**Background**

Road authorities, vineyards and contractors keep grass down on banks where nobody can safely walk or ride behind a machine. We build specialist grounds-care equipment and sell it through dealers, who ask for a compact remote-controlled tracked lawn mower.

**Goals**

- Cut 550 mm wide in one pass, with the cutting height set from the transmitter over at least 25 to 130 mm.
- Drive, stop and hold on slopes of 45 degrees, along and across.
- Travel at 3.5 km/h or more.
- Mow for at least an hour on one fill or charge. Sites have no mains, and the machine must be ready again within five minutes.
- Obey the operator from 100 m away.
- Let dealers change blades, tracks and anything else that needs regular replacement with ordinary tools.

**Constraints**

- No longer or wider than 1.1 m and no higher than 650 mm, over everything that stands out, to pass gates and work under guard rails.
- No more than 210 kg ready to work, for a small trailer and its ramps.
- Blade tips no faster than 96.5 m/s. The cutter must stand within 5 s of a stop command.
- A stop button on the machine, or loss of the radio signal, must stop cutter and travel and hold the machine on the slope.
- Wet grass, dust, showers, hidden stones and knocks from kerbs are normal.
- We plan 300 machines a year.
- Our works saws, cuts, folds, rolls, welds, turns, mills and paints. Regular suppliers provide castings, forgings, mouldings, springs, rubber, electronics, engines and standard drive parts.

## Design

**What a 45-degree bank asks**

I plan on 167 kg and also check the drive at 190 kg, because such estimates grow. At 190 kg the slope pulls back with 190 × 9.81 × sin 45° = 1,318 N. Rolling drag of about 8 % adds 105 N. The track's cords run at a radius of 105 mm on the sprocket, so each side needs 1,423 × 0.105 / 2 = 75 N m.

The machine tips when its centre of mass passes the downhill end of the track. At 45 degrees that end must therefore lie further away than the centre is high. This rule settles where the heavy things go.

**Petrol for the blade, current for the tracks**

Cutter and track drives together call for a shaft that gives about 14 N m at 3,000 rpm, which is 4.4 kW. An hour of that from lead-acid batteries (12 kg for 480 Wh) would weigh 110 kg. Lithium would be light enough, but without mains every further hour needs another charged pack of about 30 kg. So a 5.6 kW vertical-shaft petrol engine turns the cutter directly. A belt from its crank drives a 28 V, 1.5 kW generator, and two small batteries cover the peaks of the electric track drives.

Both drives at rated load, with the auxiliaries, take 119 A. The generator gives 54 A. The missing 65 A would empty 20 Ah in 18 minutes at best. The controller therefore allows it for one minute, which takes 1.1 Ah, and then slows the climb to what the generator carries, about a third of full speed. It allows the next such minute only when that charge is back. The controller's order doesn't name this limit yet. At full output the generator also leaves the cutter less than 3 of the 4.4 kW. Both stay open: the check takes up the slow climb, and mowing tests must show whether that power is enough for the cutter.

**The engine rides on the deck**

With the engine fixed in the frame, a belt would have to follow a deck that moves 130 mm. Even if it were in line at mid height, a run of 400 mm would be 9 degrees out of line at both ends of travel, far more than a V-belt stands. With the engine on the deck, crank and cutter stay one shaft. The price is a heavier lift, and a centre of mass that rises with the cutting height.

The deck is 570 mm wide for the 550 mm cut and has 7 mm to each side plate. The tracks run outside the plates, so they flatten grass that the next pass must cut.

**Weight forward, motors high**

The two batteries stand in the nose. As laid out, the centre of mass is estimated straight above the middle roller and 272 mm up at the highest cut. The rear idlers stand 326 mm behind that roller, so with the nose uphill it tips at atan(326 / 272) = 50 degrees. With these idlers 40 mm further forward, on tracks one link shorter, it would tip at 47, too little for even a gentle stop on the bank. In the rear box, 714 mm further back, the 12 kg of batteries would shift the centre by 45 mm even at 190 kg and leave about 46 degrees, which is too little as well.

Each gearmotor reaches 162 mm into the cage. At ground height the pair would stand in the deck's way, so the sprockets sit high at the rear and the track runs in a triangle.

**Track drive**

The 1,000 W brushless gearmotors have a 28:1 reducer and give 80 N m rated and 130 N m peak, against 75 needed. At 107 rpm and 660 mm a turn they travel at 4.2 km/h. Spring-applied brakes must hold the slope without current: 1,318 × 0.105 / 2 / 28 = 2.5 N m at each motor, a figure their order lacks.

The track wraps 74 degrees of the sprocket. Its 11 teeth are 33 degrees apart, so at least two are always in mesh. A turn drags the 667 mm between the idlers sideways. With grip equal to the load, that adds 1,318 × 0.667 / 4 / 0.77 × 0.105 = 30 N m a side on the bank, and 75 + 30 = 105 stays under the peak.

At peak torque one strand pulls 130 / 0.105 = 1.24 kN, so an idler can see 2.5 kN. The 25 mm output shaft carries the sprocket's middle 25 mm beyond its shoulder: 2,500 × 25 / 1,534 = 41 MPa in bending. The torque adds 130,000 / 3,068 = 42 MPa in torsion, both before the keyway's notch, with which the maker must confirm the shaft.

The sprockets are ductile iron with teeth as cast. Idlers and rollers are grey iron on two sealed 6204 bearings each. At 1,200 idlers a year a sand-casting pattern pays, and it asks for 3 degrees of draft from the middle plane.

**Tensioning a track from outside**

The inner end of an idler's axle is hard to reach, and a screw at the outer end alone would skew it. A folded yoke joins both ends and slides under the beam's shelf, so one M10 screw moves the axle square once the bolts at both its ends are eased. The bushes in the slots are 0.5 mm shorter than the plates are thick. The M12 axle bolts therefore clamp the yoke to both plates: 50 / (0.2 × 0.012) = 20.8 kN each. At a friction of 0.15 two bolts hold 6.2 kN, against 2.5.

**Lifting 44 kg**

Deck, engine and generator weigh about 44 kg. Four cranks with 185 mm arms carry them level, linked front to rear by tie rods. The most they ask is 44 × 9.81 × 0.185 = 80 N m. A 1,500 N actuator has its shortest lever, 55 mm, at the lowest cut and gives 82 N m there, where the deck asks about 70. One would have little to spare for friction and wet grass, so two push levers joined by a tube. A stroke of 50 mm moves the cut from 20 to 150 mm. Their screws lock themselves.

Slots let the deck ride up 20 mm over a hump. Near the top of its travel, lugs on the skirt stop it against the side rails before its front reaches the battery tray.

**Blades that give way**

A rigid bar would pass a stone's blow straight to the crankshaft. Two 42CrMo4 blades swing on shouldered bushes instead, low enough for their raised wings to pass under the bar. Steel reaches 4.5 mm below the blades all round, with rubber below it at front and rear. Runners touch ground 1 mm before the blade bolts do.

**A cage cut from sheet**

At 300 a year, laser-cut, folded and welded steel needs no tools of its own, so the cage, beams and deck are made that way. The hood is 2 mm sheet rolled to one radius. The side plates are 5 mm S355, backed by 60 × 20 tube. A 12 mm post rib ties each track beam to the sill, and it must stay slim where the track passes. I estimate that a 1 kN sideways knock at the front idler moves the plate 3 of its 7 mm and puts 290 MPa into the rib. S235 would yield, so the rib is S355. That yields at 355 / 290 = 1.2 kN, so harder knocks and weld fatigue must be worked out before release.

**Leads, fuel and stops**

The battery mains run along the side rails. Leads to the deck arch under the tank shelf, and the fuel hose sags, both to follow the lift. Nose up, the carburettor comes to lie above the tank outlet, so the engine has a pulse fuel pump.

Petrol spilt on a hot engine can catch fire, so the tank isn't filled in its place. With four thumb screws and a self-sealing hose coupling undone, it lifts out by hand through the roof opening, and a full one goes in. Each machine needs a second tank, which isn't in the model yet.

The controller and switchgear sit in the rear box with filtered fans, under a lid that rests on foam along both sides. At 45 degrees with the nose uphill, braking harder than 6.94 × (326 / 272 − 1) = 1.4 m/s² tips the machine, and track brakes that close at full speed can do that. The stop button therefore cuts the ignition at once, which closes the flywheel brake, and orders the controller to ramp the drives down over 2 s, at 0.6 m/s². After 2.5 s the contactor opens on its own timer and the track brakes close, whatever the controller does. If it hasn't ramped, they close at full speed and can tip the machine; this hazard is unsolved and needs brakes that close gradually. The key gives the controller the same order, and the controller then switches off the engine's relay board at once. The isolator cuts everything at once and is for a machine that stands. The receiver's failsafe stops drives and engine.

**Assembly and service**

1. Weld and coat the frame.
2. Fit wheels, gearmotors and electrics.
3. Fit the lift, the tracks and the batteries in their tray.
4. Raise the finished deck from below and pin it.
5. Fit tank, nose, hood and lid.

Batteries lift out upward with the hood off and the deck down. A new belt means taking off the blade bar and the guard.

**Check against the brief**

The steel spikes named below aren't in the model that follows yet, and they hold up its release.

- Cut: met, 550 mm wide and 20 to 150 mm high.
- 45-degree slopes: missed for now, for want of grip. Grip must equal the full load on the ground to hold, and (6.94 + 0.6) / 6.94 = 1.09 times that to stop, which bare rubber can't promise on wet grass: the tracks need steel spikes, though they scar turf. A pull test has to settle their number and length. The machine tips at 50 degrees nose uphill, 51 tail uphill and 59 sideways. Five degrees is little, so the controller ramps every start and stop over 2 s, and the stop button needs its own test on the slope. Engine lubrication at that angle needs proof from its maker, or a pressure-fed engine; the order asks for neither.
- Speed: met on the flat and for a minute of full slope, 4.2 km/h; missed on longer climbs, which drop to about 1.4 km/h. Holding 3.5 there takes 104 × 3.5 / 4.2 + 15 = 102 A, so a bigger generator and engine, or the buyer's leave, still to be asked.
- An hour's work: 4.4 kW at 0.4 kg/kWh burns 2.4 L/h, so 3 L last 1.3 h; to be tested. Ready again within five minutes: to be tested with a hot engine, by swapping the tank for a full one. Drained batteries would miss it, as 20 Ah at 54 A take at least 22 minutes, but the controller lets climbs take no more than 65 / 60 = 1.1 Ah, so about 19 Ah stay ready.
- Radio at 100 m: to be tested; the antenna stands outside the steel box.
- Size: met. Length is 992 mm with the front idlers fully out, width 955 mm over the idler bolts, height 580 mm.
- Mass: to be tested on the scales. The estimate is 167 kg, and 190 would still pass.
- Tip speed: met at 3,000 rpm, 314 × 0.275 = 86 m/s. The limit lies at 3,350 rpm, so the engine is ordered with its governor sealed at 3,300, which gives 95 m/s. Overshoot as the load drops could use up the 50 rpm left: it must be measured, and the seal set lower if so.
- Cutter stop: to be tested. From 3,300 rpm the 8 N m brake manages 5 s up to 8 × 5 / 346 = 0.116 kg m².
- Stop button and signal loss: to be tested; the circuit provides for both, but the tipping hazard if the controller fails to ramp is unsolved until the brakes close gradually.
- Dealer service: to be tested. Spanners, hex keys and a lever for the tracks should do, though the belt is slow.
- Showers, dust, stones and knocks: to be tested.
- 300 a year: not shown. The sheet work suits our works, but keyways in bores, hardening and zinc plating need outside suppliers; not costed.

design.py (build123d, millimetres) builds the pieces and their assembly, and ends with product, the parts list, where each made piece names the folder of its shop programs. Its other words: bodies: what moves as one, the first standing still; joins: how the copies of a body hold; joints: a tree, each at 0 in the pose drawn; stops: copies that meet at the end of a range; loops: pins that close a linkage; couples: gears, screws, belts and cables; rolls: how it runs on the floor; cables: drawn only; order: each copy with the way it comes from, and how far; show: about six seconds of the product at work; along: threaded on before the wire is fixed; yearly: how many are made in a year; spec: the ratings, loads, sizes and flows of such a product; drives: what moves each axis; tools: tool points with their payload. Part 1 of 4:

FILE: design.py
"""Remote-controlled tracked lawn mower, 550 mm cut. x runs to the rear, y to the right, z up; -1 is the left side."""

from math import acos, atan2, cos, degrees, dist, hypot, pi, radians, sin, sqrt, tan

from build123d import *


SIDES = (-1, 1)
THIN, DECK_SHEET, PLATE, SIDE, LINK, HEAVY = 2, 3, 4, 5, 6, 8  # sheet thicknesses; an inside bend radius is one thickness unless it is named
CLEAR = {3: 3.4, 4: 4.5, 5: 5.5, 6: 6.6, 8: 9, 10: 11, 12: 13.5}  # clearance holes, ISO 273
CLINCH_HOLE, WELD_NUT_HOLE = 8.7, 10.5  # for an M6 clinch nut, and for the collar of a DIN 929 M8
FIT = 0.5  # on each side of a bolted panel in the welded frame

# Cage
INSIDE = 292  # half the width between the side plates
OUTSIDE = INSIDE + SIDE
ROOF, SILL, SKIRT = 580, 338, 142
NOSE_X, NOSE_FOOT, NOSE_TOP = -391, 278, 441
HOOD_X, HOOD_R, HOOD_SWEEP, HOOD_END = -65, 455, 45.5, -60
HOOD_Z = ROOF - HOOD_R
HOOD_BOLT_R, HOOD_BOLT_ANGLES, HOOD_RIB_R, HOOD_RIB_SPAN = 441, (6, 22, 38), 429, (2, 41)
HOOD_SLOTS = (((80, -18), (135, -18), (135, 18), (80, 18)), ((168, -18), (222, -18), (222, 18), (168, 18)))  # along the arc, across
HOOD_WINGS = (((135, 100), (135, 132), (104, 138), (56, 250), (40, 244), (88, 102)), ((214, 100), (214, 132), (184, 142), (160, 190), (142, 182), (170, 108)))
NOSE_BOLT_X, NOSE_BOLT_Z, NOSE_FLANGE = -377, (352, 429), 28
RIM, RIM_BEND = 32, 8  # the flange along the roof opening
FRONT_WINDOW_X, FRONT_WINDOW_R = (-345, -85), 424
MAIN_WINDOW = ((-31, SILL), (322, SILL), (332, 358), (311, 391), (306, 466), (282, 478), (243, 545), (-31, 545))
SMALL_WINDOW = ((262, 543), (300, 490), (338, 514), (292, 546))
THROAT = ((-286, 170), (-190, 240), (-232, NOSE_FOOT))  # the notch under the nose
BUMPER_HOLE = (-344, 299)
BOX_X, REAR_X, RIDGE_X = 332, 516, 407
BOX_FLOOR, FLOOR_END, REAR_LOW, REAR_HIGH, HEEL = 300, 464, 334, 480, (364, 208)
LID_SHEET = 1.5
WALL_X = REAR_X - LID_SHEET - FIT  # outside of the rear wall
LID_LIP, LID_SCREW_Y, LID_SCREW_Z = 30, (-250, 0, 250), (562, 462)
LID_FOAM, LID_GAP, LEDGE = 3, 2, 12  # the tape is squeezed by a third
FAN_AT, FAN, FAN_DEPTH, FAN_HOLES, FAN_BORE, FILTER = (429, 428), 92, 25, 82.5, 88, (95, 5)  # 92 mm fan frame
SOCKET_AT, SOCKET_HOLES, SOCKET_D = (379, 518), 42, 24
CLIP_AT = (320, 492)
TUBE, REAR_TUBE, RAIL = (60, 40, 3), (60, 40, 2), (60, 20, 3)
FRONT_TUBE_AT, REAR_TUBE_AT = (-368, 308), (338, 270)
RAIL_X, RAIL_Y, RAIL_Z = (FRONT_TUBE_AT[0] + TUBE[1] / 2, 108), INSIDE - RAIL[1], SILL - RAIL[0] / 2  # its ends, inner face and middle
RAIL_CLIP_X, RAIL_CLIP_Z, MAIN_D, MAIN_Z = (-200, 70), 303, 10, 286  # the battery mains run along the rails
GROMMET_HOLE, LOW_GROMMET_Z = 22, 326
GROMMET_AT = {
    "left run": (-262, 520), "left motor": (-222, 492), "right motor": (222, 492), "right run": (262, 520),
    **{lead: (y, LOW_GROMMET_Z) for lead, y in {"plus": -245, "generator": -105, "starter": 30, "earth": 60, "minus": 90}.items()},
}
LAMP_Y, LAMP_Z, LAMP_LENS, LAMP_HOLES, LAMP_EAR = 150, 364, (110, 26), 132, 10
SHELF_X, SHELF_HALF, SHELF_TOP, SHELF_LOW, SHELF_BOLT_Y, SHELF_BOLT_Z = 142, 124, 455, 366, 139, (382, 434)  # its front edge leaves the engine room to rock with the deck
SHELF_SLOT_AT, SHELF_SLOT, HOSE_CLIP_AT = (266, 390), (25, 6), (165, 437)
TANK_X, TANK, TANK_EAR_X, TANK_EAR_Y = 222, (184, 190, 102), (170, 270), 110

# Running gear
TRACK_Y, TRACK_WIDTH, LINKS = 385, 150, 34  # rubber track 150 x 60 x 34
CARCASS, CORD, LUG, HORN, HORN_GAP = 14, 9, 17, 22, 36
IDLER_R, ROLLER_R, WHEEL_WIDTH, RIM_DEPTH, WEB = 85, 68, 32, 9, 6
AXLE_Z, ROLLER_Z = CARCASS + LUG + IDLER_R, CARCASS + LUG + ROLLER_R
IDLER_X, BEAM_X = (-321, 346), 20  # the roller stands at the beam's middle, from which the beam's ends, notches, slots and lugs are measured
SPROCKET_AT, SPROCKET_R, TOOTH_R, TEETH, FIRST_TOOTH = (194, 299), 96, 111, 11, 23
SPROCKET_RIM, SPOKE, SPROCKET_HUB = (15, 28), (28, 10), (58, 50)
DRAFT = 3
BEAM_OUT, BEAM_TOP, BEAM_LOW, BEAM_HALF, BEAM_END = 445, 154, 76, 344, 382
WEB_IN = 323  # inner face of the beam web
WHEEL_SLOT, IDLER_NOTCH_X, ROLLER_SLOT = 44, 198, 140
AXLE_D, AXLE_SLOT, SLIDE_X = 20, 20.4, (286, 350)
ROLLER_AXLE, AXLE_THREAD, AXLE_WASHER = 2 * (BEAM_OUT - PLATE - TRACK_Y), 30, (13, 30, 6)  # washer DIN 7349 13
CLAMP_GAP = 0.5  # a slot bush is so much shorter than its slot is deep, so that the axle bolts clamp cheek and web
IDLER_AXLE, CIRCLIP_GROOVE, CIRCLIP = ROLLER_AXLE - 2 * PLATE, (19, 1.3), 1.2  # DIN 471 20 x 1.2
BEARING, BEARING_PRESS = (20, 47, 14), 0.02  # 6204-2RS in an N7 seat
HUB, HUB_PLAY = (66, 56), 0.1  # the play lies between each bearing and its circlip
GUIDE_BUSH, SLOT_BUSH = (AXLE_D, 12.5, 8), (AXLE_D, 12.5, PLATE - CLAMP_GAP)  # outside, bore, length
YOKE_X, YOKE_Z, YOKE_NOTCH, YOKE_PLAY = (-18, 122), (-18, BEAM_TOP - PLATE - 0.2 - AXLE_Z), (84, 62), 0.5  # from the axle
YOKE_WIDTH = IDLER_AXLE + YOKE_PLAY + 2 * PLATE
YOKE_WASHER = (13, 35, BEAM_OUT - WEB_IN - 2 * PLATE - YOKE_WIDTH)  # between yoke and web, chosen at assembly to suit the welded gap
LUG_X, ROD_OFF, ROD_LENGTH, ROD_START = 236, 15, 130, 8
BLOCK, BLOCK_BACK = (38, 30, 25), 16
RIB_X, RIB_HEIGHT, RIB_FOOT = (96, 296), (170, 132), 60
POST_RIB_X, POST_RIB_SHEET, POST_RIB_KNEE, POST_RIB_NECK, POST_RIB_SWEEP = -185, 12, (42, 35), (10, 75), 60  # slim where the track passes and sags
BULKHEAD_X, BULKHEAD_ARCH = (-128, 116), (88, 36)
MOTOR_OFFSET, MOTOR_R, OUTPUT_R = 71, 60, 45
MOTOR_BOLTS = ((-66, -35), (66, -35), (72, 21), (-72, 21))

# Lift
PIVOT, REAR_PIVOT = (-298, 314), (-64, 314)
ROD_PIN, TUBE_AT, TAIL_PIN = (3, 74), (-40, 109), (-92, 364)  # the first two from the pivot
ARM, ARM_ANGLE, ARM_KNEE, BOSS_R = 185, 12, (165, -6), 22
ARM_TIP = (ARM * cos(radians(ARM_ANGLE)), ARM * sin(radians(ARM_ANGLE)))
CRANK_PLATE, CRANK_WINDOW_AT, CRANK_WINDOW = (104, 86), (56, 48), 32  # the rear crank's gusset, from its pivot
LEVER_Y, ACTUATOR_Y, TIE_Y, CRANK_Y, HANGER_Y = 261, 250, 221, 214, 206  # inner faces; the actuator's middle
CRANK_HUB, HUB_Y, END_PLAY = (32, 23, 57), 212, 1.5  # the play at each bush takes up the weldments' scatter
BUSH = (20, 23, 21.5, 30, 1.5)  # flanged plain bush GFM-2023-21
SLEEVE = (19.9, 12.5, INSIDE - HUB_Y + BUSH[4] + END_PLAY)
LEVER_TUBE = (25, 2.5)
PIN_HOLE, PIN_D, PIN_HEAD, PIN_END, CLIP_GROOVE = 10, 9.9, (15, 3), 3.5, (8, 1.1)  # groove for DIN 6799 8
PIN_SHIM, PIN_SPARE = (10, 16, 1.5), 1.8  # DIN 988 under each E-clip, chosen at assembly to suit the welded spans
EYE = 20
PIN_SPACER = (16, 10.3, 12)
SEAT_AT, SEAT_LENGTH = (-113, 316), 41
RETRACTED, STROKE = 155, 50  # the catalogue's stroke + 105, for a cut 20 to 150 high
REACH = dist(TAIL_PIN, (PIVOT[0] + ROD_PIN[0], PIVOT[1] + ROD_PIN[1]))
TILT = degrees(atan2(PIVOT[1] + ROD_PIN[1] - TAIL_PIN[1], TAIL_PIN[0] - PIVOT[0] - ROD_PIN[0]))

# Deck and cutter, measured from the crank axis on the deck's top
CRANK_X, DECK_Z = -30, 250
DECK_HALF, DECK_DEPTH, DECK_REAR, DECK_CORNER, DECK_TAIL = 285, 106, 315, 118, 174  # steel reaches under the blades all round
LIP_X, APRON_X, APRON_DROP, CHEEK, RUNNER = -325, -135, 72, (35, 60), (30, 7)
BED_X, BED_HEIGHT, BED_WINDOW_Y, BED_WINDOW = (-120, 140), 36, 160, (200, 60)
FLOAT = 20  # the deck rides up on its pins over a hump
UP_STOP_X, UP_STOP = (-262, 85), (50, 19, 60)  # base, height and flank angle of the lugs that end the float under the side rails
CURTAIN, CURTAIN_Z, CURTAIN_BOLT_Z, STRIP = 5, (-120, -76), -88, 22
FRONT_CURTAIN, REAR_CURTAIN = (552, 6), (336, 4)  # width and bolts
ENGINE_BOLT_R, ENGINE_BOLT_ANGLES, ENGINE_SPIGOT = 101.5, (90, 210, 330), 60  # three M10 on a 203 circle
GENERATOR_X, GENERATOR_R, GENERATOR_BOLTS, GENERATOR_FOOT = 236, 60, (92, 110), 10
BELT_SLIDE, JACK_Z, JACK_SCREW = (-15, 10), 20, 60  # slack to fit the belt, and take-up
BELT_Z, BELT, PULLEY_PITCH = -20, (9.7, 8), (112, 63)  # SPZ 750
GROOVE_TOP, GROOVE_DEPTH, GROOVE_ANGLE, GROOVE_WIDTH = 2, 11, 38, 9.7  # ISO 4183 SPZ
SMALL_PULLEY, SMALL_GROOVE_ANGLE = 80, 34  # ISO 4183 SPZ, up to this pitch diameter
ENGINE_PULLEY_Z, GENERATOR_PULLEY_Z = (-38, -10), (-28, -6)
GUARD_X, GUARD_HALF, GUARD_DEPTH, GUARD_EDGE, GUARD_BOLT_X, GUARD_BOLT_Y = (-70, 302), 68, 47, 90, (-58, 270), 80
SHAFT_D, KEY, KEYWAY_TO = 25, (8, 7), 15.8  # DIN 6885 8 x 7
GENERATOR_SHAFT_D, GENERATOR_KEY, GENERATOR_KEYWAY_TO = 20, (6, 6), 12.8  # DIN 6885 6 x 6
CRANK_END, CRANK_KEY = -77, 56  # 80 under the engine's face
ADAPTER, ADAPTER_FLANGE, SPIGOT, DRIVE_BOLTS = (42, 37), (78, 32), (36, 7.5), 60
DRIVE_THREAD = 16
BAR_Z = ENGINE_PULLEY_Z[0] - ADAPTER[1]  # the bar's upper face
BAR_R, BLADE_PIVOT, BLADE_TIP, BLADE_BOSS = (44, 28), 175, 100, 26  # the tip is an arc about the pivot, so no swing reaches past the cut
EDGE_Y, EDGE_FROM, BEVEL, WING_Y, WING_FROM, WING_TO, WING, WING_ANGLE, WING_RADIUS = -34, 26, 30, 14, 34, 90, 25, 30, 10
BLADE_BUSH = (20, 12.5, 4.5, 32, 14)  # journal, bore, length, shoulder, and its height, which lets the wing pass under the bar
BLADE_WASHER = (13, 37, 3)  # ISO 7093 12
END_WASHER = (44, HEAVY)  # its M10 bolt is tightened to 30 N m

# Batteries, in the nose against tipping backwards
BATTERY, POST, POST_AT = (77, 181, 170), (14, 4), (24, 65)  # 12 V 20 Ah block
BATTERY_PLAY, PAD, PAD_GAP = 0.8, 8, 5.5  # the foam pad is squeezed by a third
BANK, BAY = 2 * (BATTERY[1] + BATTERY_PLAY), BATTERY[0] + 2 * BATTERY_PLAY
TRAY_X, TRAY_Z, TRAY_TOP, TRAY_EAR = (RAIL_X[0], RAIL_X[0] + BAY + 2 * THIN), 224, 374, 208
TRAY_BOLT_AT, TRAY_ACCESS = [(s * 197, RAIL_Z + k * 14) for s in SIDES for k in SIDES], 15
BATTERY_X, BATTERY_Z = sum(TRAY_X) / 2, TRAY_Z + THIN
STRAP_X, STRAP_Z, STRAP_WIDTH, STRAP_FOOT, STRAP_BOLT_Y = -329, 380, 30, 20, 195

# Rear box
FLOOR_Z, INNER_WALL_X = BOX_FLOOR + THIN, WALL_X - THIN
CONTROLLER_AT, CONTROLLER, CONTROLLER_BOLTS = (394, 175), (100, 150, 90), (48, 120)
BOARD, BOARD_HOLES, BOARD_AT, BOARD_BOSS = (90, 70, 1.6), (82, 62), ((0, -36), (0, 36)), 6
RECEIVER_AT, ANTENNA_AT, ANTENNA_STUB = (175, 464), (224, 533), 10
PANEL_Z, SWITCH_HOLE, ISOLATOR_HOLE = 414, 22.5, 46  # 22 mm panel devices, IEC 60947-5-1
METER_Y, KEY_Y, ISOLATOR_Y, STOP_Y, ROCKER_Y = -235, -165, -90, 0, 70
METER_HOLE, ROCKER_HOLE = (37, 24), (19.2, 12.9)
FUSE_BOX_Y, GENERATOR_FUSE_Y, CONTACTOR_Y, STARTER_FUSE_Y, SOLENOID_Y = SWITCHGEAR_Y = range(-150, 31, 45)
SWITCHGEAR_X, FOOT_HOLES, STUD_PITCH, STUD = 407, 70, 26, (8, 14)

LOW = (Align.CENTER, Align.CENTER, Align.MIN)
X, Y, Z = Vector(1, 0, 0), Vector(0, 1, 0), Vector(0, 0, 1)


def polar(r, angle, centre=(0, 0)):
    return centre[0] + r * cos(radians(angle)), centre[1] + r * sin(radians(angle))


def corners(length, width, centre=(0, 0)):
    return [(centre[0] + a * length / 2, centre[1] + b * width / 2) for a in SIDES for b in SIDES]


def shifted(point, by):
    return point[0] + by[0], point[1] + by[1]


def facing(point, way):
    """A place at the point whose z axis runs the given way."""
    return Plane(point, x_dir=Y if abs(way.X) > 0.9 else X, z_dir=way).location


def near(sketch, *points):
    return [sketch.vertices().sort_by_distance((*p, 0))[0] for p in points]


def folded(plane, line, t, r=None):
    """The section of a bent sheet that lies to the left of the line."""
    ways = [(Vector(b) - Vector(a)).normalized() for a, b in zip(line, line[1:])]
    left = [Z.cross(w) for w in ways]
    back = [tuple(Vector(p) + (a + b) * (t / (1 + a.dot(b))))[:2] for p, a, b in zip(line, left[:1] + left, left + left[-1:])]
    with BuildSketch(plane) as section:
        Polygon(*line, *back[::-1], align=None)
        for front, behind, a, b in zip(line[1:], back[1:], ways, ways[1:]):
            outer, inner = (front, behind) if a.cross(b).Z > 0 else (behind, front)
            fillet(near(section, inner), r or t)
            fillet(near(section, outer), (r or t) + t)
    return section.sketch


def wraps(circles):
    """For each circle (x, y, r) of a loop, anticlockwise: the angles at which a band round them meets and leaves it."""
    leaves = [degrees(atan2(b[1] - a[1], b[0] - a[0]) - acos((a[2] - b[2]) / dist(a[:2], b[:2]))) for a, b in zip(circles, circles[1:] + circles[:1])]
    return [(met, met + (left - met) % 360) for met, left in zip(leaves[-1:] + leaves, leaves)]


def hull(*circles, grow=0):
    """The face inside a band drawn round the circles."""
    arcs = [[polar(r + grow, a, (x, y)) for a in (met, (met + left) / 2, left)] for (x, y, r), (met, left) in zip(circles, wraps(circles))]
    with BuildSketch() as face:
        with BuildLine():
            for arc, following in zip(arcs, arcs[1:] + arcs[:1]):
                ThreePointArc(*arc)
                Line(arc[2], following[0])
        make_face()
    return face.sketch


def rod(start, way, d, length, mode=Mode.ADD):
    with Locations(facing(start, way)):
        Cylinder(d / 2, length, align=LOW, mode=mode)


def drill(points, way, d, depth):
    with Locations(*[facing(p, way) for p in points]):
        Cylinder(d / 2, depth, align=LOW, mode=Mode.SUBTRACT)


def block(xs, ys, zs, radius=0, mode=Mode.ADD):
    """A box between the given bounds, with rounded upright edges."""
    with BuildSketch(Plane.XY.offset(zs[0])) as plan:
        with Locations((sum(xs) / 2, sum(ys) / 2)):
            RectangleRounded(xs[1] - xs[0], ys[1] - ys[0], radius) if radius else Rectangle(xs[1] - xs[0], ys[1] - ys[0])
    extrude(plan.sketch, zs[1] - zs[0], mode=mode)


def turned(*profile):
    """Revolves (radius, height) points about z."""
    with BuildSketch(Plane.XZ) as section:
        Polygon(*profile, align=None)
    revolve(section.sketch, Axis.Z)


def ring_profile(outside, bore, length, edge=0.5):
    a, b = bore / 2, outside / 2
    return [(a, edge), (a + edge, 0), (b - edge, 0), (b, edge), (b, length - edge), (b - edge, length), (a + edge, length), (a, length - edge)]


def ring(outside, bore, length, edge=0.5):
    with BuildPart() as part:
        turned(*ring_profile(outside, bore, length, edge))
    return part.part


def keyway(width, start, end, zs):
    block((start, end), (-width / 2, width / 2), zs, mode=Mode.SUBTRACT)


def hood_point(r, angle):
    return polar(r, 90 + angle, (HOOD_X, HOOD_Z))


# ---------------------------------------------------------------- frame and cage

def side_plate(side):
    """One wall of the cage, from the track beam to the roof rim. Its inner face lies on y = 0."""
    nose = (NOSE_X, HOOD_Z + sqrt(HOOD_R ** 2 - (HOOD_X - NOSE_X) ** 2))
    rim_from, rim_to, drop = HOOD_END + SIDE, BOX_X - THIN - SIDE, SIDE + RIM_BEND
    lower = [(NOSE_X, NOSE_FOOT), *THROAT[::-1], (THROAT[0][0], SKIRT), (HEEL[0], SKIRT), HEEL, (REAR_X, REAR_LOW), (REAR_X, REAR_HIGH), (RIDGE_X, ROOF)]
    with BuildPart() as part:
        with BuildSketch(Plane.XZ) as wall:
            with BuildLine():
                Polyline(nose, *lower, (HOOD_X, ROOF))
                RadiusArc((HOOD_X, ROOF), nose, -HOOD_R)
            make_face()
            fillet(near(wall, *THROAT[1:]), 25)
            fillet(near(wall, lower[0], *lower[3:]), 4)
            with Locations(((rim_from + rim_to) / 2, ROOF)):
                Rectangle(rim_to - rim_from, 2 * drop, mode=Mode.SUBTRACT)
            with Locations((rim_from - SIDE / 2, ROOF), (rim_to + SIDE / 2, ROOF)):
                SlotOverall(2 * (drop + SIDE), SIDE, rotation=90, mode=Mode.SUBTRACT)  # bend reliefs
        extrude(amount=SIDE)
        extrude(folded(Plane.YZ.offset(rim_from), [(RIM - SIDE, ROOF), (-SIDE, ROOF), (-SIDE, ROOF - drop - SIDE)], SIDE, RIM_BEND), rim_to - rim_from)
        with BuildSketch(Plane.XZ) as front_window:
            with Locations((HOOD_X, HOOD_Z)):
                Circle(FRONT_WINDOW_R)
            with Locations((FRONT_WINDOW_X[0], SILL)):
                Rectangle(FRONT_WINDOW_X[1] - FRONT_WINDOW_X[0], ROOF, align=Align.MIN, mode=Mode.INTERSECT)
            fillet(near(front_window, (FRONT_WINDOW_X[1], ROOF)), 20)
            fillet(near(front_window, *[(x, SILL) for x in FRONT_WINDOW_X], (FRONT_WINDOW_X[0], NOSE_TOP)), 6)
        extrude(amount=SIDE, mode=Mode.SUBTRACT)
        with BuildSketch(Plane.XZ) as windows:
            Polygon(*MAIN_WINDOW, align=None)
            Polygon(*SMALL_WINDOW, align=None)
            fillet(windows.vertices(), 6)
            with Locations(SPROCKET_AT):
                add(hull((0, 0, OUTPUT_R), (0, MOTOR_OFFSET, MOTOR_R), grow=1))
                with Locations(*MOTOR_BOLTS):
                    Circle(CLEAR[8] / 2)
            with Locations(*[hood_point(HOOD_BOLT_R, a) for a in HOOD_BOLT_ANGLES], *[(NOSE_BOLT_X, z) for z in NOSE_BOLT_Z]):
                Circle(CLEAR[8] / 2)
            with Locations(PIVOT, REAR_PIVOT, BUMPER_HOLE):
                Circle(SLEEVE[1] / 2)
            with Locations(FAN_AT):
                Circle(FAN_BORE / 2)
                with GridLocations(FAN_HOLES, FAN_HOLES, 2, 2):
                    Circle(CLEAR[4] / 2)
            with Locations(CLIP_AT):
                Circle(CLEAR[6] / 2)
            if side < 0:
                with Locations(SOCKET_AT):
                    Circle(SOCKET_D / 2)
                    with GridLocations(SOCKET_HOLES, 0, 2, 1):
                        Circle(CLEAR[4] / 2)
        extrude(amount=SIDE, mode=Mode.SUBTRACT)
        if side > 0:
            mirror(about=Plane.XZ, mode=Mode.REPLACE)
    return part.part


def make_left_side_plate():
    return side_plate(-1)


def make_right_side_plate():
    return side_plate(1)


def beam_cheek(plane, top, roller_hole):
    """The round-ended strip that carries the three axles, rising to top between its ends."""
    ear = BEAM_TOP - 2 * PLATE - THIN
    with BuildSketch(plane) as cheek:
        with Locations((0, (ear + BEAM_LOW) / 2)):
            SlotOverall(2 * BEAM_END, ear - BEAM_LOW)
        with Locations((0, (ear + top) / 2)):
            Rectangle(2 * BEAM_HALF, top - ear)
        with Locations(*[(s * sum(SLIDE_X) / 2, AXLE_Z) for s in SIDES]):
            SlotCenterToCenter(SLIDE_X[1] - SLIDE_X[0], AXLE_SLOT, mode=Mode.SUBTRACT)
        with Locations((0, ROLLER_Z)):
            Circle(roller_hole / 2, mode=Mode.SUBTRACT)
    return cheek.sketch


def make_track_beam():
    """Shelf and outer cheek in one bend. The edge that is welded to the side plate lies on y = 0."""
    width, root = BEAM_OUT - OUTSIDE, BEAM_TOP - 2 * PLATE
    with BuildPart() as part:
        extrude(folded(Plane.YZ, [(0, BEAM_TOP), (-width, BEAM_TOP), (-width, root - THIN)], PLATE), BEAM_HALF, both=True)
        extrude(beam_cheek(Plane.XZ.offset(width - PLATE), root, GUIDE_BUSH[1]), PLATE)
        with BuildSketch(Plane.XY.offset(BEAM_TOP)):
            with Locations((0, OUTSIDE - TRACK_Y)):
                SlotOverall(ROLLER_SLOT + WHEEL_SLOT / 2, WHEEL_SLOT)
                with GridLocations(2 * BEAM_HALF, 0, 2, 1):
                    RectangleRounded(2 * (BEAM_HALF - IDLER_NOTCH_X), WHEEL_SLOT, 12)
        extrude(amount=-PLATE, mode=Mode.SUBTRACT)
    return part.part


def make_beam_web():
    """The inner cheek"""
    with BuildPart() as part:
        extrude(beam_cheek(Plane.XY, BEAM_TOP - PLATE, AXLE_SLOT), PLATE)
    return part.part


def make_bulkhead():
    """Ties cheek, shelf and web. A track that is pushed up meets the cheeks before its horns reach the arch"""
    width, height = BEAM_OUT - WEB_IN - 2 * PLATE, BEAM_TOP - PLATE - BEAM_LOW
    with BuildPart() as part:
        with BuildSketch() as plan:
            Rectangle(width, height, align=(Align.CENTER, Align.MIN))
            chamfer(plan.vertices().group_by(Axis.Y)[-1], 5)
            RectangleRounded(BULKHEAD_ARCH[0], 2 * BULKHEAD_ARCH[1], 8, mode=Mode.SUBTRACT)
        extrude(amount=PLATE)
    return part.part


def make_tension_lug():
    with BuildPart() as part:
        with BuildSketch():
            Polygon((-18, 0), (18, 0), (13, ROD_OFF), (-13, ROD_OFF), align=None)
            with Locations((0, ROD_OFF)):
                Circle(13)
                Circle(CLEAR[10] / 2, mode=Mode.SUBTRACT)
        extrude(amount=LINK)
    return part.part


def make_actuator_lug():
    """Its eye lies at the origin, and its toe reaches under the actuator's gear case."""
    foot, eye = SEAT_AT[1] + RAIL[1] / 2 - TAIL_PIN[1], 11
    with BuildPart() as part:
        with BuildSketch():
            Circle(eye)
            Polygon((-40, foot), (1, foot), (eye, foot + 24), (eye, 0), (-eye, 0), (-eye, foot + 17), (-40, foot + 7), align=None)
            Circle(PIN_HOLE / 2, mode=Mode.SUBTRACT)
        extrude(amount=LINK)
    return part.part


def rib(height):
    with BuildPart() as part:
        with BuildSketch() as plan:
            Polygon((0, 6), (6, 0), (RIB_FOOT, 0), (RIB_FOOT, 20), (22, height), (0, height), align=None)
            fillet(near(plan, (RIB_FOOT, 20), (22, height)), 8)
        extrude(amount=LINK)
    return part.part


def make_front_rib():
    return rib(RIB_HEIGHT[0])


def make_rear_rib():
    return rib(RIB_HEIGHT[1])


def make_post_rib():
    """Runs up behind the track to the sill, and ties the beam to the side rail."""
    top = SILL - BEAM_TOP
    with BuildPart() as part:
        with BuildSketch() as plan:
            Polygon((0, 6), (6, 0), (POST_RIB_KNEE[0], 0), POST_RIB_KNEE, POST_RIB_NECK, (POST_RIB_NECK[0], top), (0, top), align=None)
            fillet(near(plan, POST_RIB_KNEE), 8)
            fillet(near(plan, POST_RIB_NECK), POST_RIB_SWEEP)
        extrude(amount=POST_RIB_SHEET)
    return part.part


def box_tube(section, length):
    width, height, wall = section
    with BuildPart() as part:
        with BuildSketch():
            RectangleRounded(width, height, 2 * wall)
            RectangleRounded(width - 2 * wall, height - 2 * wall, wall, mode=Mode.SUBTRACT)
        extrude(amount=length / 2, both=True)
    return part.part


def cross_tube(section):
    with BuildPart() as part:
        add(box_tube(section, 2 * INSIDE))
        drill([(-section[0] / 2, 0, 0)], X, 6, section[2])  # vent and drain
    return part.part


def make_cross_tube():
    """Ties the side plates under the rear box"""
    return cross_tube(REAR_TUBE)


FRONT_TUBE_HOLES = [(z - FRONT_TUBE_AT[1], TUBE[1] / 2, y) for y, z in TRAY_BOLT_AT]


def make_front_tube():
    """Ties the side plates and rails under the nose, and carries the battery tray. The screws' heads pass its front wall"""
    with BuildPart() as part:
        add(cross_tube(TUBE))
        drill(FRONT_TUBE_HOLES, -Y, CLEAR[8], TUBE[1])
        drill(FRONT_TUBE_HOLES, -Y, TRAY_ACCESS, TUBE[2])
    return part.part


RAIL_LENGTH, RAIL_MIDDLE = RAIL_X[1] - RAIL_X[0], sum(RAIL_X) / 2
RAIL_SLEEVES, RAIL_TAPS = ([(z - RAIL_Z, -RAIL[1] / 2, x - RAIL_MIDDLE) for x, z in places]
                           for places in ((PIVOT, REAR_PIVOT), [(x, RAIL_CLIP_Z) for x in RAIL_CLIP_X]))


def make_side_rail():
    """Backs the side plate from the front tube to the gearmotor, and holds both pivot sleeves"""
    with BuildPart() as part:
        add(box_tube(RAIL, RAIL_LENGTH))
        drill(RAIL_SLEEVES, Y, BUSH[0], RAIL[1])
        drill(RAIL_TAPS, Y, 5, RAIL[1])
    return part.part


def make_actuator_seat():
    return box_tube(RAIL, SEAT_LENGTH)


FOOT_AT = [(SWITCHGEAR_X + s * FOOT_HOLES / 2, y) for y in SWITCHGEAR_Y for s in SIDES]
ISOLATOR_SCREW_AT = [(ISOLATOR_Y + s * FOOT_HOLES / 2, PANEL_Z) for s in SIDES]
STRAP_BOLT_AT = [(STRAP_X, s * STRAP_BOLT_Y) for s in SIDES]
CONTROLLER_BOLT_AT = corners(*CONTROLLER_BOLTS, CONTROLLER_AT)
SHELF_BOLT_AT = [(s * SHELF_BOLT_Y, z) for s in SIDES for z in SHELF_BOLT_Z]


def make_rear_box():
    """Front wall, floor and control panel of the electrical box."""
    with BuildPart() as part:
        line = [(BOX_X, ROOF - 3 * THIN), (BOX_X, BOX_FLOOR), (FLOOR_END, BOX_FLOOR), (WALL_X, REAR_LOW), (WALL_X, REAR_HIGH - 3 * THIN)]
        extrude(folded(Plane.XZ, line, THIN), INSIDE, both=True)
        with BuildSketch(Plane.YZ.offset(BOX_X)):
            with Locations(*[(y, LID_SCREW_Z[0]) for y in LID_SCREW_Y], *SHELF_BOLT_AT):
                Circle(CLINCH_HOLE / 2)
            with Locations(*GROMMET_AT.values()):
                Circle(GROMMET_HOLE / 2)
            with Locations(ANTENNA_AT):
                Circle(SWITCH_HOLE / 2)
        extrude(amount=THIN, mode=Mode.SUBTRACT)
        with BuildSketch(Plane.YZ.offset(INNER_WALL_X)):
            with Locations(*[(y, LID_SCREW_Z[1]) for y in LID_SCREW_Y]):
                Circle(CLINCH_HOLE / 2)
            with Locations(*[(y, PANEL_Z) for y in (KEY_Y, STOP_Y)]):
                Circle(SWITCH_HOLE / 2)
            with Locations((ISOLATOR_Y, PANEL_Z)):
                Circle(ISOLATOR_HOLE / 2)
            with Locations((METER_Y, PANEL_Z)):
                Rectangle(*METER_HOLE)
            with Locations((ROCKER_Y, PANEL_Z)):
                Rectangle(*ROCKER_HOLE)
            with Locations(*ISOLATOR_SCREW_AT):
                Circle(CLEAR[5] / 2)
        extrude(amount=THIN, mode=Mode.SUBTRACT)
        drill([(*p, BOX_FLOOR) for p in CONTROLLER_BOLT_AT + FOOT_AT], Z, CLEAR[5], THIN)
    return part.part


def make_lid():
    front = BOX_X - FIT - LID_SHEET
    with BuildPart() as part:
        line = [(REAR_X, REAR_HIGH - LID_LIP), (REAR_X, REAR_HIGH), (RIDGE_X, ROOF), (front, ROOF), (front, ROOF - LID_LIP)]
        extrude(folded(Plane.XZ, line, LID_SHEET), INSIDE - FIT, both=True)
        for x, z in zip((front, REAR_X - LID_SHEET), LID_SCREW_Z):
            drill([(x, y, z) for y in LID_SCREW_Y], X, CLEAR[6], LID_SHEET)
    return part.part


def under_lid(top, bottom):
    """A band along the side plate between two depths under the lid's outer face"""
    slope, end = atan2(ROOF - REAR_HIGH, REAR_X - RIDGE_X), INNER_WALL_X - 0.5
    lines = [[(BOX_X + THIN + 0.5, ROOF - d), (RIDGE_X - d * tan(slope / 2), ROOF - d), (end, REAR_HIGH + (REAR_X - end) * tan(slope) - d / cos(slope))]
             for d in (top, bottom)]
    with BuildPart() as part:
        with BuildSketch():
            Polygon(*lines[1], *lines[0][::-1], align=None)
        extrude(amount=LINK)
    return part.part


def make_lid_ledge():
    return under_lid(LID_SHEET + LID_GAP, LID_SHEET + LID_GAP + LEDGE)


def make_lid_seal():
    return under_lid(LID_SHEET + LID_GAP - LID_FOAM, LID_SHEET + LID_GAP)


def hood_slot(outline):
    """The room that a vent takes, square to the rolled sheet. The outline is measured along the arc and across."""
    middle = sum(s for s, _ in outline) / len(outline) / HOOD_R
    out = Vector(-sin(middle), 0, cos(middle))
    with BuildPart() as room:
        for r in (HOOD_R - 15, HOOD_R + 5):
            with BuildSketch(Plane(Vector(HOOD_X, 0, HOOD_Z) + out * r, x_dir=Y.cross(out), z_dir=out)) as plan:
                Polygon(*[(r * tan(middle - s / HOOD_R), y) for s, y in outline], align=None)
                fillet(plan.vertices(), 4)
        loft(ruled=True)
    return room.part


def make_hood():
    inner = HOOD_R - THIN
    with BuildPart() as part:
        with BuildSketch(Plane.XZ):
            with BuildLine():
                RadiusArc(hood_point(HOOD_R, 0), hood_point(HOOD_R, HOOD_SWEEP), -HOOD_R)
                Line(hood_point(HOOD_R, HOOD_SWEEP), hood_point(inner, HOOD_SWEEP))
                RadiusArc(hood_point(inner, HOOD_SWEEP), hood_point(inner, 0), inner)
                Polyline(hood_point(inner, 0), (HOOD_END, ROOF - THIN), (HOOD_END, ROOF), hood_point(HOOD_R, 0))
            make_face()
        extrude(amount=INSIDE - FIT, both=True)
        for outline in (*HOOD_SLOTS, *[[(s, side * y) for s, y in wing] for wing in HOOD_WINGS for side in SIDES]):
            add(hood_slot(outline), mode=Mode.SUBTRACT)
    return part.part


def make_hood_rib():
    """Welded under each edge of the hood, tapped M8"""
    (a, b), outer = HOOD_RIB_SPAN, HOOD_R - THIN
    with BuildPart() as part:
        with BuildSketch():
            with BuildLine():
                RadiusArc(hood_point(outer, a), hood_point(outer, b), -outer)
                Line(hood_point(outer, b), hood_point(HOOD_RIB_R, b))
                RadiusArc(hood_point(HOOD_RIB_R, b), hood_point(HOOD_RIB_R, a), HOOD_RIB_R)
                Line(hood_point(HOOD_RIB_R, a), hood_point(outer, a))
            make_face()
            with Locations(*[hood_point(HOOD_BOLT_R, angle) for angle in HOOD_BOLT_ANGLES]):
                Circle(4, mode=Mode.SUBTRACT)
        extrude(amount=HEAVY)
    return part.part


def make_nose_panel():
    with BuildPart() as part:
        back, half = NOSE_X + NOSE_FLANGE, INSIDE - FIT
        extrude(folded(Plane.XY.offset(SILL + 1), [(back, half), (NOSE_X, half), (NOSE_X, -half), (back, -half)], THIN), NOSE_TOP - SILL - 1)
        drill([(NOSE_BOLT_X, -INSIDE, z) for z in NOSE_BOLT_Z], Y, WELD_NUT_HOLE, 2 * INSIDE)
        with BuildSketch(Plane.YZ.offset(NOSE_X)):  # lamp openings
            with Locations(*[(s * LAMP_Y, LAMP_Z) for s in SIDES]):
                RectangleRounded(LAMP_LENS[0] + 1, LAMP_LENS[1] + 1, 6.5)
                with GridLocations(LAMP_HOLES, 0, 2, 1):
                    Circle(CLEAR[5] / 2)
        extrude(amount=THIN, mode=Mode.SUBTRACT)
    return part.part


TANK_EAR_AT = [(x, s * TANK_EAR_Y) for x in TANK_EAR_X for s in SIDES]


def make_tank_shelf():
    """Bridges the generator and carries the tank."""
    with BuildPart() as part:
        root = BOX_X - 4 * THIN
        line = [(SHELF_HALF, SHELF_LOW), (SHELF_HALF, SHELF_TOP), (-SHELF_HALF, SHELF_TOP), (-SHELF_HALF, SHELF_LOW)]
        extrude(folded(Plane.YZ.offset(SHELF_X), line, THIN), root - SHELF_X)
        for s in SIDES:
            ear = [(root, s * SHELF_HALF - s * THIN), (BOX_X, s * SHELF_HALF - s * THIN), (BOX_X, s * (SHELF_BOLT_Y + 11))]
            extrude(folded(Plane.XY.offset(SHELF_LOW), ear[::s], THIN), SHELF_TOP - SHELF_LOW - 4 * THIN)
        drill([(BOX_X - THIN, *p) for p in SHELF_BOLT_AT], X, CLEAR[6], THIN)
        drill([(*p, SHELF_TOP - THIN) for p in TANK_EAR_AT], Z, CLINCH_HOLE, THIN)
        drill([(HOSE_CLIP_AT[0], -SHELF_HALF, HOSE_CLIP_AT[1])], Y, CLEAR[6], THIN)
        with BuildSketch(Plane.XZ), Locations(SHELF_SLOT_AT):
            SlotOverall(*SHELF_SLOT, rotation=90)
        extrude(amount=SHELF_HALF, both=True, mode=Mode.SUBTRACT)
    return part.part


def make_battery_tray():
    """Floor and front wall, with two ears that are bolted to the front tube"""
    front, rear = TRAY_X
    with BuildPart() as part:
        extrude(folded(Plane.XZ, [(front, TRAY_TOP), (front, TRAY_Z), (rear, TRAY_Z)], THIN), BANK / 2 + THIN, both=True)
        with BuildSketch(Plane.YZ.offset(front)), Locations((0, FRONT_TUBE_AT[1])):
            RectangleRounded(2 * TRAY_EAR, TUBE[0], 5)
        extrude(amount=THIN)
        drill([(front, *p) for p in TRAY_BOLT_AT], X, WELD_NUT_HOLE, THIN)
    return part.part


def make_battery_wall():
    """Welded on the tray, it shuts the batteries off from the engine. Its two tabs take the strap"""
    front, rear, half = TRAY_X[0] + THIN, TRAY_X[1], BANK / 2 + THIN
    with BuildPart() as part:
        extrude(folded(Plane.XY.offset(BATTERY_Z), [(front, -half), (rear, -half), (rear, half), (front, half)], THIN), TRAY_TOP - BATTERY_Z)
        chamfer(part.edges().filter_by(Axis.Y).group_by(Axis.X)[0].group_by(Axis.Z)[0], 3)
        for s in SIDES:
            tab = [(s * (half + STRAP_FOOT), STRAP_Z), (s * BANK / 2, STRAP_Z), (s * BANK / 2, TRAY_TOP - 5)]
            extrude(folded(Plane.YZ.offset(STRAP_X), tab[::s], THIN), STRAP_WIDTH / 2, both=True)
        drill([(*p, STRAP_Z) for p in STRAP_BOLT_AT], -Z, CLEAR[6], THIN)
    return part.part


def make_battery_strap():
    """Holds both batteries down in their tray"""
    half, top = BANK / 2 + THIN, BATTERY_Z + BATTERY[2] + PAD_GAP + THIN - STRAP_Z
    foot = half + STRAP_FOOT
    with BuildPart() as part:
        line = [(foot, THIN), (half, THIN), (half, top), (-half, top), (-half, THIN), (-foot, THIN)]
        extrude(folded(Plane.YZ, line, THIN), STRAP_WIDTH / 2, both=True)
        drill([(0, y, 0) for _, y in STRAP_BOLT_AT], Z, CLEAR[6], THIN)
    return part.part


def make_battery_pad():
    with BuildPart() as part:
        block((-STRAP_WIDTH / 2, STRAP_WIDTH / 2), (10 - BANK / 2, BANK / 2 - 10), (-PAD, 0))
    return part.part


# ---------------------------------------------------------------- running gear

SLOPE = tan(radians(DRAFT))


def wheel_casting(radius, holes, stock=0):
    """Hub, web and rim with draft from the middle plane; stock lies on the tread and the hub's faces."""
    hub_r, hub, rim, web, inner = HUB[0] / 2, HUB[1] / 2 + stock, WHEEL_WIDTH / 2, WEB / 2, radius - RIM_DEPTH
    count, d, circle = holes
    with BuildPart() as part:
        with BuildSketch(Plane.XZ) as section:
            Polygon((0, 0), (radius + (stock and stock + rim * SLOPE), 0), (radius + stock, rim), (inner + (rim - web) * SLOPE, rim), (inner, web),
                    (hub_r, web), (hub_r - (hub - web) * SLOPE, hub), (0, hub), align=None)
            fillet(near(section, (inner, web), (hub_r, web)), 3)
            mirror(about=Plane.XZ)
        revolve(axis=Axis.Z)
        for s in SIDES:
            with Locations(facing((0, 0, 0), Z * s)), PolarLocations(circle, count):
                Cone(d / 2, d / 2 + rim * SLOPE, rim, align=LOW, mode=Mode.SUBTRACT)
    return part.part


def wheel_bore():
    """Half of the bore, from the middle outward: a shoulder, a 6204 seat and its lead-in."""
    seat, shoulder, face = (BEARING[1] - BEARING_PRESS) / 2, BEARING[1] / 2 - 3, HUB[1] / 2
    return [(shoulder, 0), (shoulder, face - BEARING[2]), (seat, face - BEARING[2]), (seat, face - 0.5), (seat + 0.5, face)]


def wheel(radius, holes):
    with BuildPart() as part:
        add(wheel_casting(radius, holes))
        with BuildSketch(Plane.XZ):
            Polygon((0, 0), *wheel_bore(), (0, HUB[1] / 2), align=None)
            mirror(about=Plane.XZ)
        revolve(axis=Axis.Z, mode=Mode.SUBTRACT)
    return part.part


IDLER_HOLES, ROLLER_HOLES = (5, 28, 55), (5, 16, 46)  # count, diameter, radius of their circle


def make_idler():
    return wheel(IDLER_R, IDLER_HOLES)


def make_roller():
    return wheel(ROLLER_R, ROLLER_HOLES)


def sprocket_casting(stock=0):
    hub_r, hub, rim, web, inner = SPROCKET_HUB[0] / 2, SPROCKET_HUB[1] / 2 + stock, SPROCKET_RIM[1] / 2, SPOKE[1] / 2, SPROCKET_R - SPROCKET_RIM[0]
    with BuildPart() as part:
        with BuildSketch(Plane.XZ) as section:
            Polygon((0, 0), (SPROCKET_R, 0), (SPROCKET_R - rim * SLOPE, rim), (inner + 4, rim), (inner + 3, web),
                    (hub_r, web), (hub_r - (hub - web) * SLOPE, hub), (0, hub), align=None)
            fillet(near(section, (inner + 3, web), (hub_r, web)), 3)
        revolve(axis=Axis.Z)
        for z, less in ((0, 0), (10, 10 * SLOPE)):
            with BuildSketch(Plane.XY.offset(z)) as tooth:
                Polygon((SPROCKET_R - 5, less - 14), (TOOTH_R - less, less - 7), (TOOTH_R - less, 7 - less), (SPROCKET_R - 5, 14 - less), align=None)
                fillet(tooth.vertices().group_by(Axis.X)[-1], 4)
        one_tooth = loft(ruled=True, mode=Mode.PRIVATE)
        for z, more in ((0, 0), (web + 1, (web + 1) * SLOPE)):
            with BuildSketch(Plane.XY.offset(z)) as window:
                Circle(inner - 1 + more)
                with Locations((SPOKE[0] / 2 - more, SPOKE[0] / 2 - more)):
                    Rectangle(inner, inner, align=Align.MIN, mode=Mode.INTERSECT)
                Circle(hub_r + 6 - more, mode=Mode.SUBTRACT)
                fillet(window.vertices(), 8 + more)
        one_window = loft(ruled=True, mode=Mode.PRIVATE)
        with PolarLocations(0, TEETH, FIRST_TOOTH):
            add(one_tooth)
        on_rim = lambda p: abs(hypot(p.X, p.Y) - SPROCKET_R + p.Z * SLOPE) < 0.05
        fillet([e for e in part.edges(Select.LAST) if e.center().Z > 1 and all(on_rim(e @ u) for u in (0, 0.5, 1))], 2)
        with PolarLocations(0, 4):
            add(one_window, mode=Mode.SUBTRACT)
        mirror(about=Plane.XY)
    return part.part


def make_sprocket():
    half = SPROCKET_HUB[1] / 2
    with BuildPart() as part:
        add(sprocket_casting())
        for s in SIDES:
            with Locations(facing((0, 0, s * half), Z * s)):
                CounterSinkHole(SHAFT_D / 2, SHAFT_D / 2 + 0.5, half, 90)
        keyway(KEY[0], 0, KEYWAY_TO, (-half, half))
    return part.part


def axle_groove(length):
    """The heights of the upper circlip's groove."""
    start = (length + HUB[1]) / 2 + HUB_PLAY
    return start, start + CIRCLIP_GROOVE[1]


def axle(length):
    """Tapped M12 at both ends. Two circlips keep it in its wheel"""
    with BuildPart() as part:
        Cylinder(AXLE_D / 2, length, align=LOW)
        chamfer(part.edges().filter_by(GeomType.CIRCLE), 1)
        with Locations((0, 0, length), facing((0, 0, 0), -Z)):
            Hole(6, AXLE_THREAD)
            Hole(5.1, AXLE_THREAD + 6)
        with Locations((0, 0, axle_groove(length)[0]), (0, 0, length - axle_groove(length)[1])):
            add(plain_ring(CIRCLIP_GROOVE[0], AXLE_D + 2, CIRCLIP_GROOVE[1]), mode=Mode.SUBTRACT)
    return part.part


def make_axle():
    return axle(IDLER_AXLE)


def make_roller_axle():
    return axle(ROLLER_AXLE)


def make_guide_bush():
    """Bolted to a roller axle's inner end, it carries that end in the beam web and is free to slide there"""
    return ring(*GUIDE_BUSH)


def make_slot_bush():
    """Guides an idler's bolt in the slot of the cheek or the web"""
    return ring(*SLOT_BUSH)


def make_yoke():
    """Holds both ends of an idler's axle. With both axle bolts eased it slides under the shelf and leans on the outer cheek,
    so the one screw outside moves the axle square. Tightened to 50 N m, the bolts clamp it to cheek and web"""
    (nose, tail), (low, top), half = YOKE_X, YOKE_Z, YOKE_WIDTH / 2
    with BuildPart() as part:
        extrude(folded(Plane.YZ.offset(nose), [(half, low), (half, top), (-half, top), (-half, low)], PLATE), tail - nose)
        with BuildSketch(Plane.XZ) as legs:
            Polygon((nose, top), (nose, low), (-nose, low), (40, 0), (tail, 0), (tail, top), align=None)
            fillet(near(legs, (nose, low), (-nose, low), (40, 0)), 12)
            Circle(GUIDE_BUSH[1] / 2, mode=Mode.SUBTRACT)
        extrude(amount=half, both=True, mode=Mode.INTERSECT)
        block((nose - 10, YOKE_NOTCH[0]), (-YOKE_NOTCH[1] / 2, YOKE_NOTCH[1] / 2), (top - PLATE, top), 8, Mode.SUBTRACT)
    return part.part


def make_tension_block():
    length, height, depth = BLOCK
    with BuildPart() as part:
        block((-BLOCK_BACK, length - BLOCK_BACK), (-height / 2, height / 2), (0, depth))
        drill([(0, 0, 0)], Z, 12.5, depth)
        drill([(0, 0, ROD_OFF)], X, 10, length)
    return part.part


def make_end_washer():
    with BuildPart() as part:
        with BuildSketch():
            Circle(END_WASHER[0] / 2)
            Circle(CLEAR[10] / 2, mode=Mode.SUBTRACT)
        extrude(amount=END_WASHER[1])
    return part.part


TRACK_WHEELS = ((*SPROCKET_AT, SPROCKET_R), (IDLER_X[0], AXLE_Z, IDLER_R), (IDLER_X[1], AXLE_Z, IDLER_R))


def track_links():
    """The place of each sprocket hole and each core on the track's inner face: x along the track, z outward."""
    angles, runs = wraps(TRACK_WHEELS), []
    for k, ((x, z, r), (met, left)) in enumerate(zip(TRACK_WHEELS, angles)):
        after = TRACK_WHEELS[(k + 1) % 3]
        runs.append((radians(left - met) * (r + CORD), dist(polar(r, left, (x, z)), polar(after[2], left, after[:2]))))
    length = sum(map(sum, runs))
    first = radians(FIRST_TOOTH + 2 * 360 / TEETH - angles[0][0] % 360) * (SPROCKET_R + CORD)
    places = []
    for k in range(2 * LINKS):
        s = (first + k * length / (2 * LINKS)) % length
        for (x, z, r), (met, left), (arc, straight) in zip(TRACK_WHEELS, angles, runs):
            if s < arc + straight:
                break
            s -= arc + straight
        angle = min(met + degrees(s / (r + CORD)), left)
        out = Vector(cos(radians(angle)), 0, sin(radians(angle)))
        places.append(Plane(Vector(x, 0, z) + out * r + out.cross(Y) * max(s - arc, 0), x_dir=Y.cross(out), z_dir=out).location)
    return places[::2], places[1::2]


def make_track():
    """Bought: rubber round steel cores and cords, with tread lugs outside and guide horns inside."""
    holes, cores = track_links()
    half = TRACK_WIDTH / 2
    with BuildPart() as link:
        for z, waist, bulge, start, end in ((CARCASS - 5, 15, 24, 15, half), (CARCASS + LUG, 7, 15, 20, half - 9)):
            with BuildSketch(Plane.XY.offset(z)):
                Polygon((-waist, start), (waist, start), (waist, start + 8), (bulge, 38), (bulge, 47), (waist, end - 8), (waist, end),
                        (-waist, end), (-waist, 52), (-waist - 6, 43), (-waist, 34), align=None)
        loft(ruled=True)
        for z, length, width in ((2, 28, 15), (-HORN, 9, 7)):
            with BuildSketch(Plane.XY.offset(z)):
                with Locations((0, HORN_GAP / 2 + 7.5)):
                    Rectangle(length, width)
        loft(ruled=True)
        mirror(about=Plane.XZ)
    with BuildPart() as part:
        with BuildSketch(Plane.XZ):
            add(hull(*TRACK_WHEELS, grow=CARCASS))
            add(hull(*TRACK_WHEELS), mode=Mode.SUBTRACT)
        extrude(amount=half, both=True)
        with Locations(*holes):
            Box(32, 25, 2 * CARCASS + 4, mode=Mode.SUBTRACT)
        with Locations(*cores):
            add(link.part)
        split(bisect_by=Plane.XY)
    return part.part


# The gearmotor is bought. Its flange lies on z = 0, the output points to +z and the motor stands above it.
OUTPUT_SHOULDER = TRACK_Y - SPROCKET_HUB[1] / 2 - INSIDE
OUTPUT_END = OUTPUT_SHOULDER + SPROCKET_HUB[1] - 2
GEAR_DEPTH, MOTOR_LENGTH, BRAKE = 28, 108, (92, 26)


def make_gear_case():
    outline = hull((0, 0, OUTPUT_R), (0, MOTOR_OFFSET, MOTOR_R))
    with BuildPart() as part:
        with BuildSketch(Plane.XY.offset(-GEAR_DEPTH)):
            add(outline)
        extrude(amount=GEAR_DEPTH + 13)
        fillet(part.faces().sort_by(Axis.Z)[-1].edges(), 3)
        with BuildSketch():
            add(hull(*[(*p, 11) for p in MOTOR_BOLTS]))
        extrude(amount=-12)
        turned((0, 13), (38, 13), (35, 44), (28, 48), (27, 62), (0, 62))
        with Locations((0, MOTOR_OFFSET, 13)):
            Cylinder(MOTOR_R - 8, 4, mode=Mode.SUBTRACT)
            Cylinder(20, 4)
            with PolarLocations(42, 6, 30):
                Cylinder(5, 4)
        rod((0, 0, 11), Z, 74, 2)
        drill([(*p, -12) for p in MOTOR_BOLTS], Z, 8, 12)
        drill([(0, 0, -20)], Z, 30.1, 90)
    return part.part


def make_drive_motor():
    """The brushless motor with its spring-applied brake and the socket of its loom."""
    end = -GEAR_DEPTH - MOTOR_LENGTH
    with BuildPart() as part:
        turned((0, -GEAR_DEPTH), (MOTOR_R, -GEAR_DEPTH), (MOTOR_R, end + 4), (MOTOR_R - 4, end), (BRAKE[0] / 2, end), (BRAKE[0] / 2, end - BRAKE[1] + 3),
               (BRAKE[0] / 2 - 3, end - BRAKE[1]), (0, end - BRAKE[1]))
        rod((0, MOTOR_R - 3, end + 22), Y, 22, 13)
    return part.part

def make_output_shaft():
    with BuildPart() as part:
        turned((0, -19.9), (15, -19.9), (15, OUTPUT_SHOULDER), (SHAFT_D / 2, OUTPUT_SHOULDER),
            (SHAFT_D / 2, OUTPUT_END - 1), (SHAFT_D / 2 - 1, OUTPUT_END), (0, OUTPUT_END))
        keyway(KEY[0], SHAFT_D / 2 - 4, SHAFT_D, (OUTPUT_SHOULDER + 4, OUTPUT_SHOULDER + 44))
        drill([(0, 0, OUTPUT_END)], -Z, 10, 26)
    return part.part


def key(size, length):
    """DIN 6885 B."""
    with BuildPart() as part:
        block((0, size[1]), (-size[0] / 2, size[0] / 2), (0, length))
    return part.part


# ---------------------------------------------------------------- lift

def make_lever():
    tube_r = LEVER_TUBE[0] / 2
    with BuildPart() as part:
        with BuildSketch():
            add(hull((0, 0, 24), (*ROD_PIN, 12), (*TUBE_AT, 18)))
            for at, r in (((0, 0), CRANK_HUB[0] / 2 + 0.15), (ROD_PIN, PIN_HOLE / 2), (TUBE_AT, tube_r + 0.15)):
                with Locations(at):
                    Circle(r, mode=Mode.SUBTRACT)
        extrude(amount=LINK)
    return part.part


def crank(outline):
    """A bell crank: the upright arm takes the tie rod, the long one the deck."""
    with BuildPart() as part:
        with BuildSketch():
            add(outline)
            Circle(CRANK_HUB[0] / 2 + 0.15, mode=Mode.SUBTRACT)
            with Locations(ROD_PIN, ARM_TIP):
                Circle(PIN_HOLE / 2, mode=Mode.SUBTRACT)
        extrude(amount=LINK)
    return part.part


def make_front_crank():
    boss, knee = (0, 0, BOSS_R), (*ARM_KNEE, 14)
    with BuildSketch() as outline:
        add([hull(boss, (*ROD_PIN, 12)), hull(boss, knee), hull(knee, (*ARM_TIP, 14))])
        fillet(near(outline, (BOSS_R, BOSS_R), shifted(ARM_KNEE, (-10, 14))), 12)
    return crank(outline.sketch)


def make_rear_crank():
    boss, (length, height), corner = (0, 0, BOSS_R), CRANK_PLATE, 8
    with BuildSketch() as outline:
        add([hull(boss, (*ARM_TIP, 14)), hull(boss, (length - corner, BOSS_R, corner), (length - corner, height - corner, corner), (*ROD_PIN, 12))])
        fillet(near(outline, (length, ARM_TIP[1])), 12)
        with Locations(CRANK_WINDOW_AT):
            RectangleRounded(CRANK_WINDOW, CRANK_WINDOW, 5, mode=Mode.SUBTRACT)
    return crank(outline.sketch)


def make_crank_hub():
    with BuildPart() as part:
        Cylinder(CRANK_HUB[0] / 2, CRANK_HUB[2], align=LOW)
        Hole(CRANK_HUB[1] / 2)
    return part.part


def make_lever_tube():
    with BuildPart() as part:
        Cylinder(LEVER_TUBE[0] / 2, 2 * (LEVER_Y + LINK))
        Hole(LEVER_TUBE[0] / 2 - LEVER_TUBE[1])
    return part.part


def make_tube_plug():
    with BuildPart() as part:
        outside, bore = LEVER_TUBE[0] / 2, LEVER_TUBE[0] / 2 - LEVER_TUBE[1]
        ribs = [point for z in (-3, -6, -9) for point in ((bore - 0.5, z), (bore + 0.3, z), (bore + 0.3, z - 0.8), (bore - 0.5, z - 2))]
        turned((0, 3), (outside - 2, 3), (outside, 1.5), (outside, 0), (bore - 0.5, 0), *ribs, (bore - 2, -11), (bore - 2, 0), (0, 0))
    return part.part


def make_tie_rod():
    span = REAR_PIVOT[0] - PIVOT[0]
    with BuildPart() as part:
        with BuildSketch() as plan:
            Rectangle(span, 16)
            with GridLocations(span, 0, 2, 1):
                Circle(12)
            fillet([v for v in plan.vertices() if abs(abs(v.Y) - 8) < 0.01], 15)
            with GridLocations(span, 0, 2, 1):
                Circle(PIN_HOLE / 2, mode=Mode.SUBTRACT)
        extrude(amount=LINK)
    return part.part


def make_pivot_sleeve():
    return ring(*SLEEVE)


def make_bush():
    bore, outside, length, flange, lip = BUSH
    with BuildPart() as part:
        turned((bore / 2, lip), (flange / 2, lip), (flange / 2, 0), (outside / 2, 0), (outside / 2, lip - length + 0.5),
            (outside / 2 - 0.5, lip - length), (bore / 2, lip - length))
    return part.part


LONG_GRIP, TAIL_GRIP, SHORT_GRIP = (span + PIN_SPARE for span in (LEVER_Y + LINK - CRANK_Y, EYE + 1 + 2 * LINK, CRANK_Y + LINK - HANGER_Y))


def pin_profile(grip):
    """A clevis pin from its head at z = 0 to its tip, with a groove for an E-clip."""
    head, shank, root, end = PIN_HEAD[0] / 2, PIN_D / 2, CLIP_GROOVE[0] / 2, grip + PIN_END
    return [(head - 0.5, -PIN_HEAD[1]), (head, 0.5 - PIN_HEAD[1]), (head, 0), (shank, 0), (shank, grip), (root, grip), (root, grip + CLIP_GROOVE[1]),
            (shank, grip + CLIP_GROOVE[1]), (shank, end - 0.8), (shank - 0.8, end)]


def pin(grip):
    with BuildPart() as part:
        turned((0, -PIN_HEAD[1]), *pin_profile(grip), (0, grip + PIN_END))
    return part.part


def make_lever_pin():
    return pin(LONG_GRIP)


def make_tail_pin():
    return pin(TAIL_GRIP)


def make_link_pin():
    return pin(SHORT_GRIP)


def make_pin_spacer():
    return ring(*PIN_SPACER)


ACTUATOR_CASE, ACTUATOR_MOUTH, ACTUATOR_MOTOR, RAM_LENGTH = (-38, -13), -139, (36, 68, 41), 112


def make_actuator():
    """Bought: tail eye at the origin, gear case, tube toward -x, and the motor above it."""
    d, length, height = ACTUATOR_MOTOR
    with BuildPart() as part:
        with BuildSketch(Plane.YZ.offset(ACTUATOR_CASE[0])):
            with Locations((0, height / 2)):
                RectangleRounded(40, height + 38, 13)
        extrude(amount=ACTUATOR_CASE[1] - ACTUATOR_CASE[0])
        with BuildSketch(Plane.YZ.offset(ACTUATOR_MOUTH)):
            RectangleRounded(30, 36, 9)
        extrude(amount=ACTUATOR_CASE[0] - ACTUATOR_MOUTH)
        rod((ACTUATOR_CASE[0], 0, height), -X, d, length)
        fillet(part.faces().filter_by(Axis.X).sort_by(Axis.X)[1].edges(), 4)
        with Locations(*[((ACTUATOR_MOUTH + ACTUATOR_CASE[0]) / 2, s * 15, 0) for s in SIDES]):  # flutes of the tube
            Box(ACTUATOR_CASE[0] - ACTUATOR_MOUTH, 2, 3, mode=Mode.SUBTRACT)
        with BuildSketch(Plane.YZ.offset(ACTUATOR_MOUTH)):  # end cap with the wiper
            RectangleRounded(31, 37, 9.5)
        extrude(amount=5)
        with BuildSketch(Plane.YZ.offset(ACTUATOR_CASE[0] + 8)), Locations((0, height / 2)):  # seam of the gear case's cover
            Rectangle(44, height + 42)
            RectangleRounded(38, height + 36, 12, mode=Mode.SUBTRACT)
        extrude(amount=1, mode=Mode.SUBTRACT)
        with BuildSketch(Plane.XZ):
            with Locations((-8, 0)):
                SlotCenterToCenter(16, 19)
        extrude(amount=EYE / 2, both=True)
        drill([(0, -EYE, 0)], Y, PIN_HOLE + 0.1, 2 * EYE)
        drill([(ACTUATOR_MOUTH, 0, 0)], X, EYE + 0.1, RAM_LENGTH - RETRACTED - ACTUATOR_MOUTH + 0.2)
    return part.part
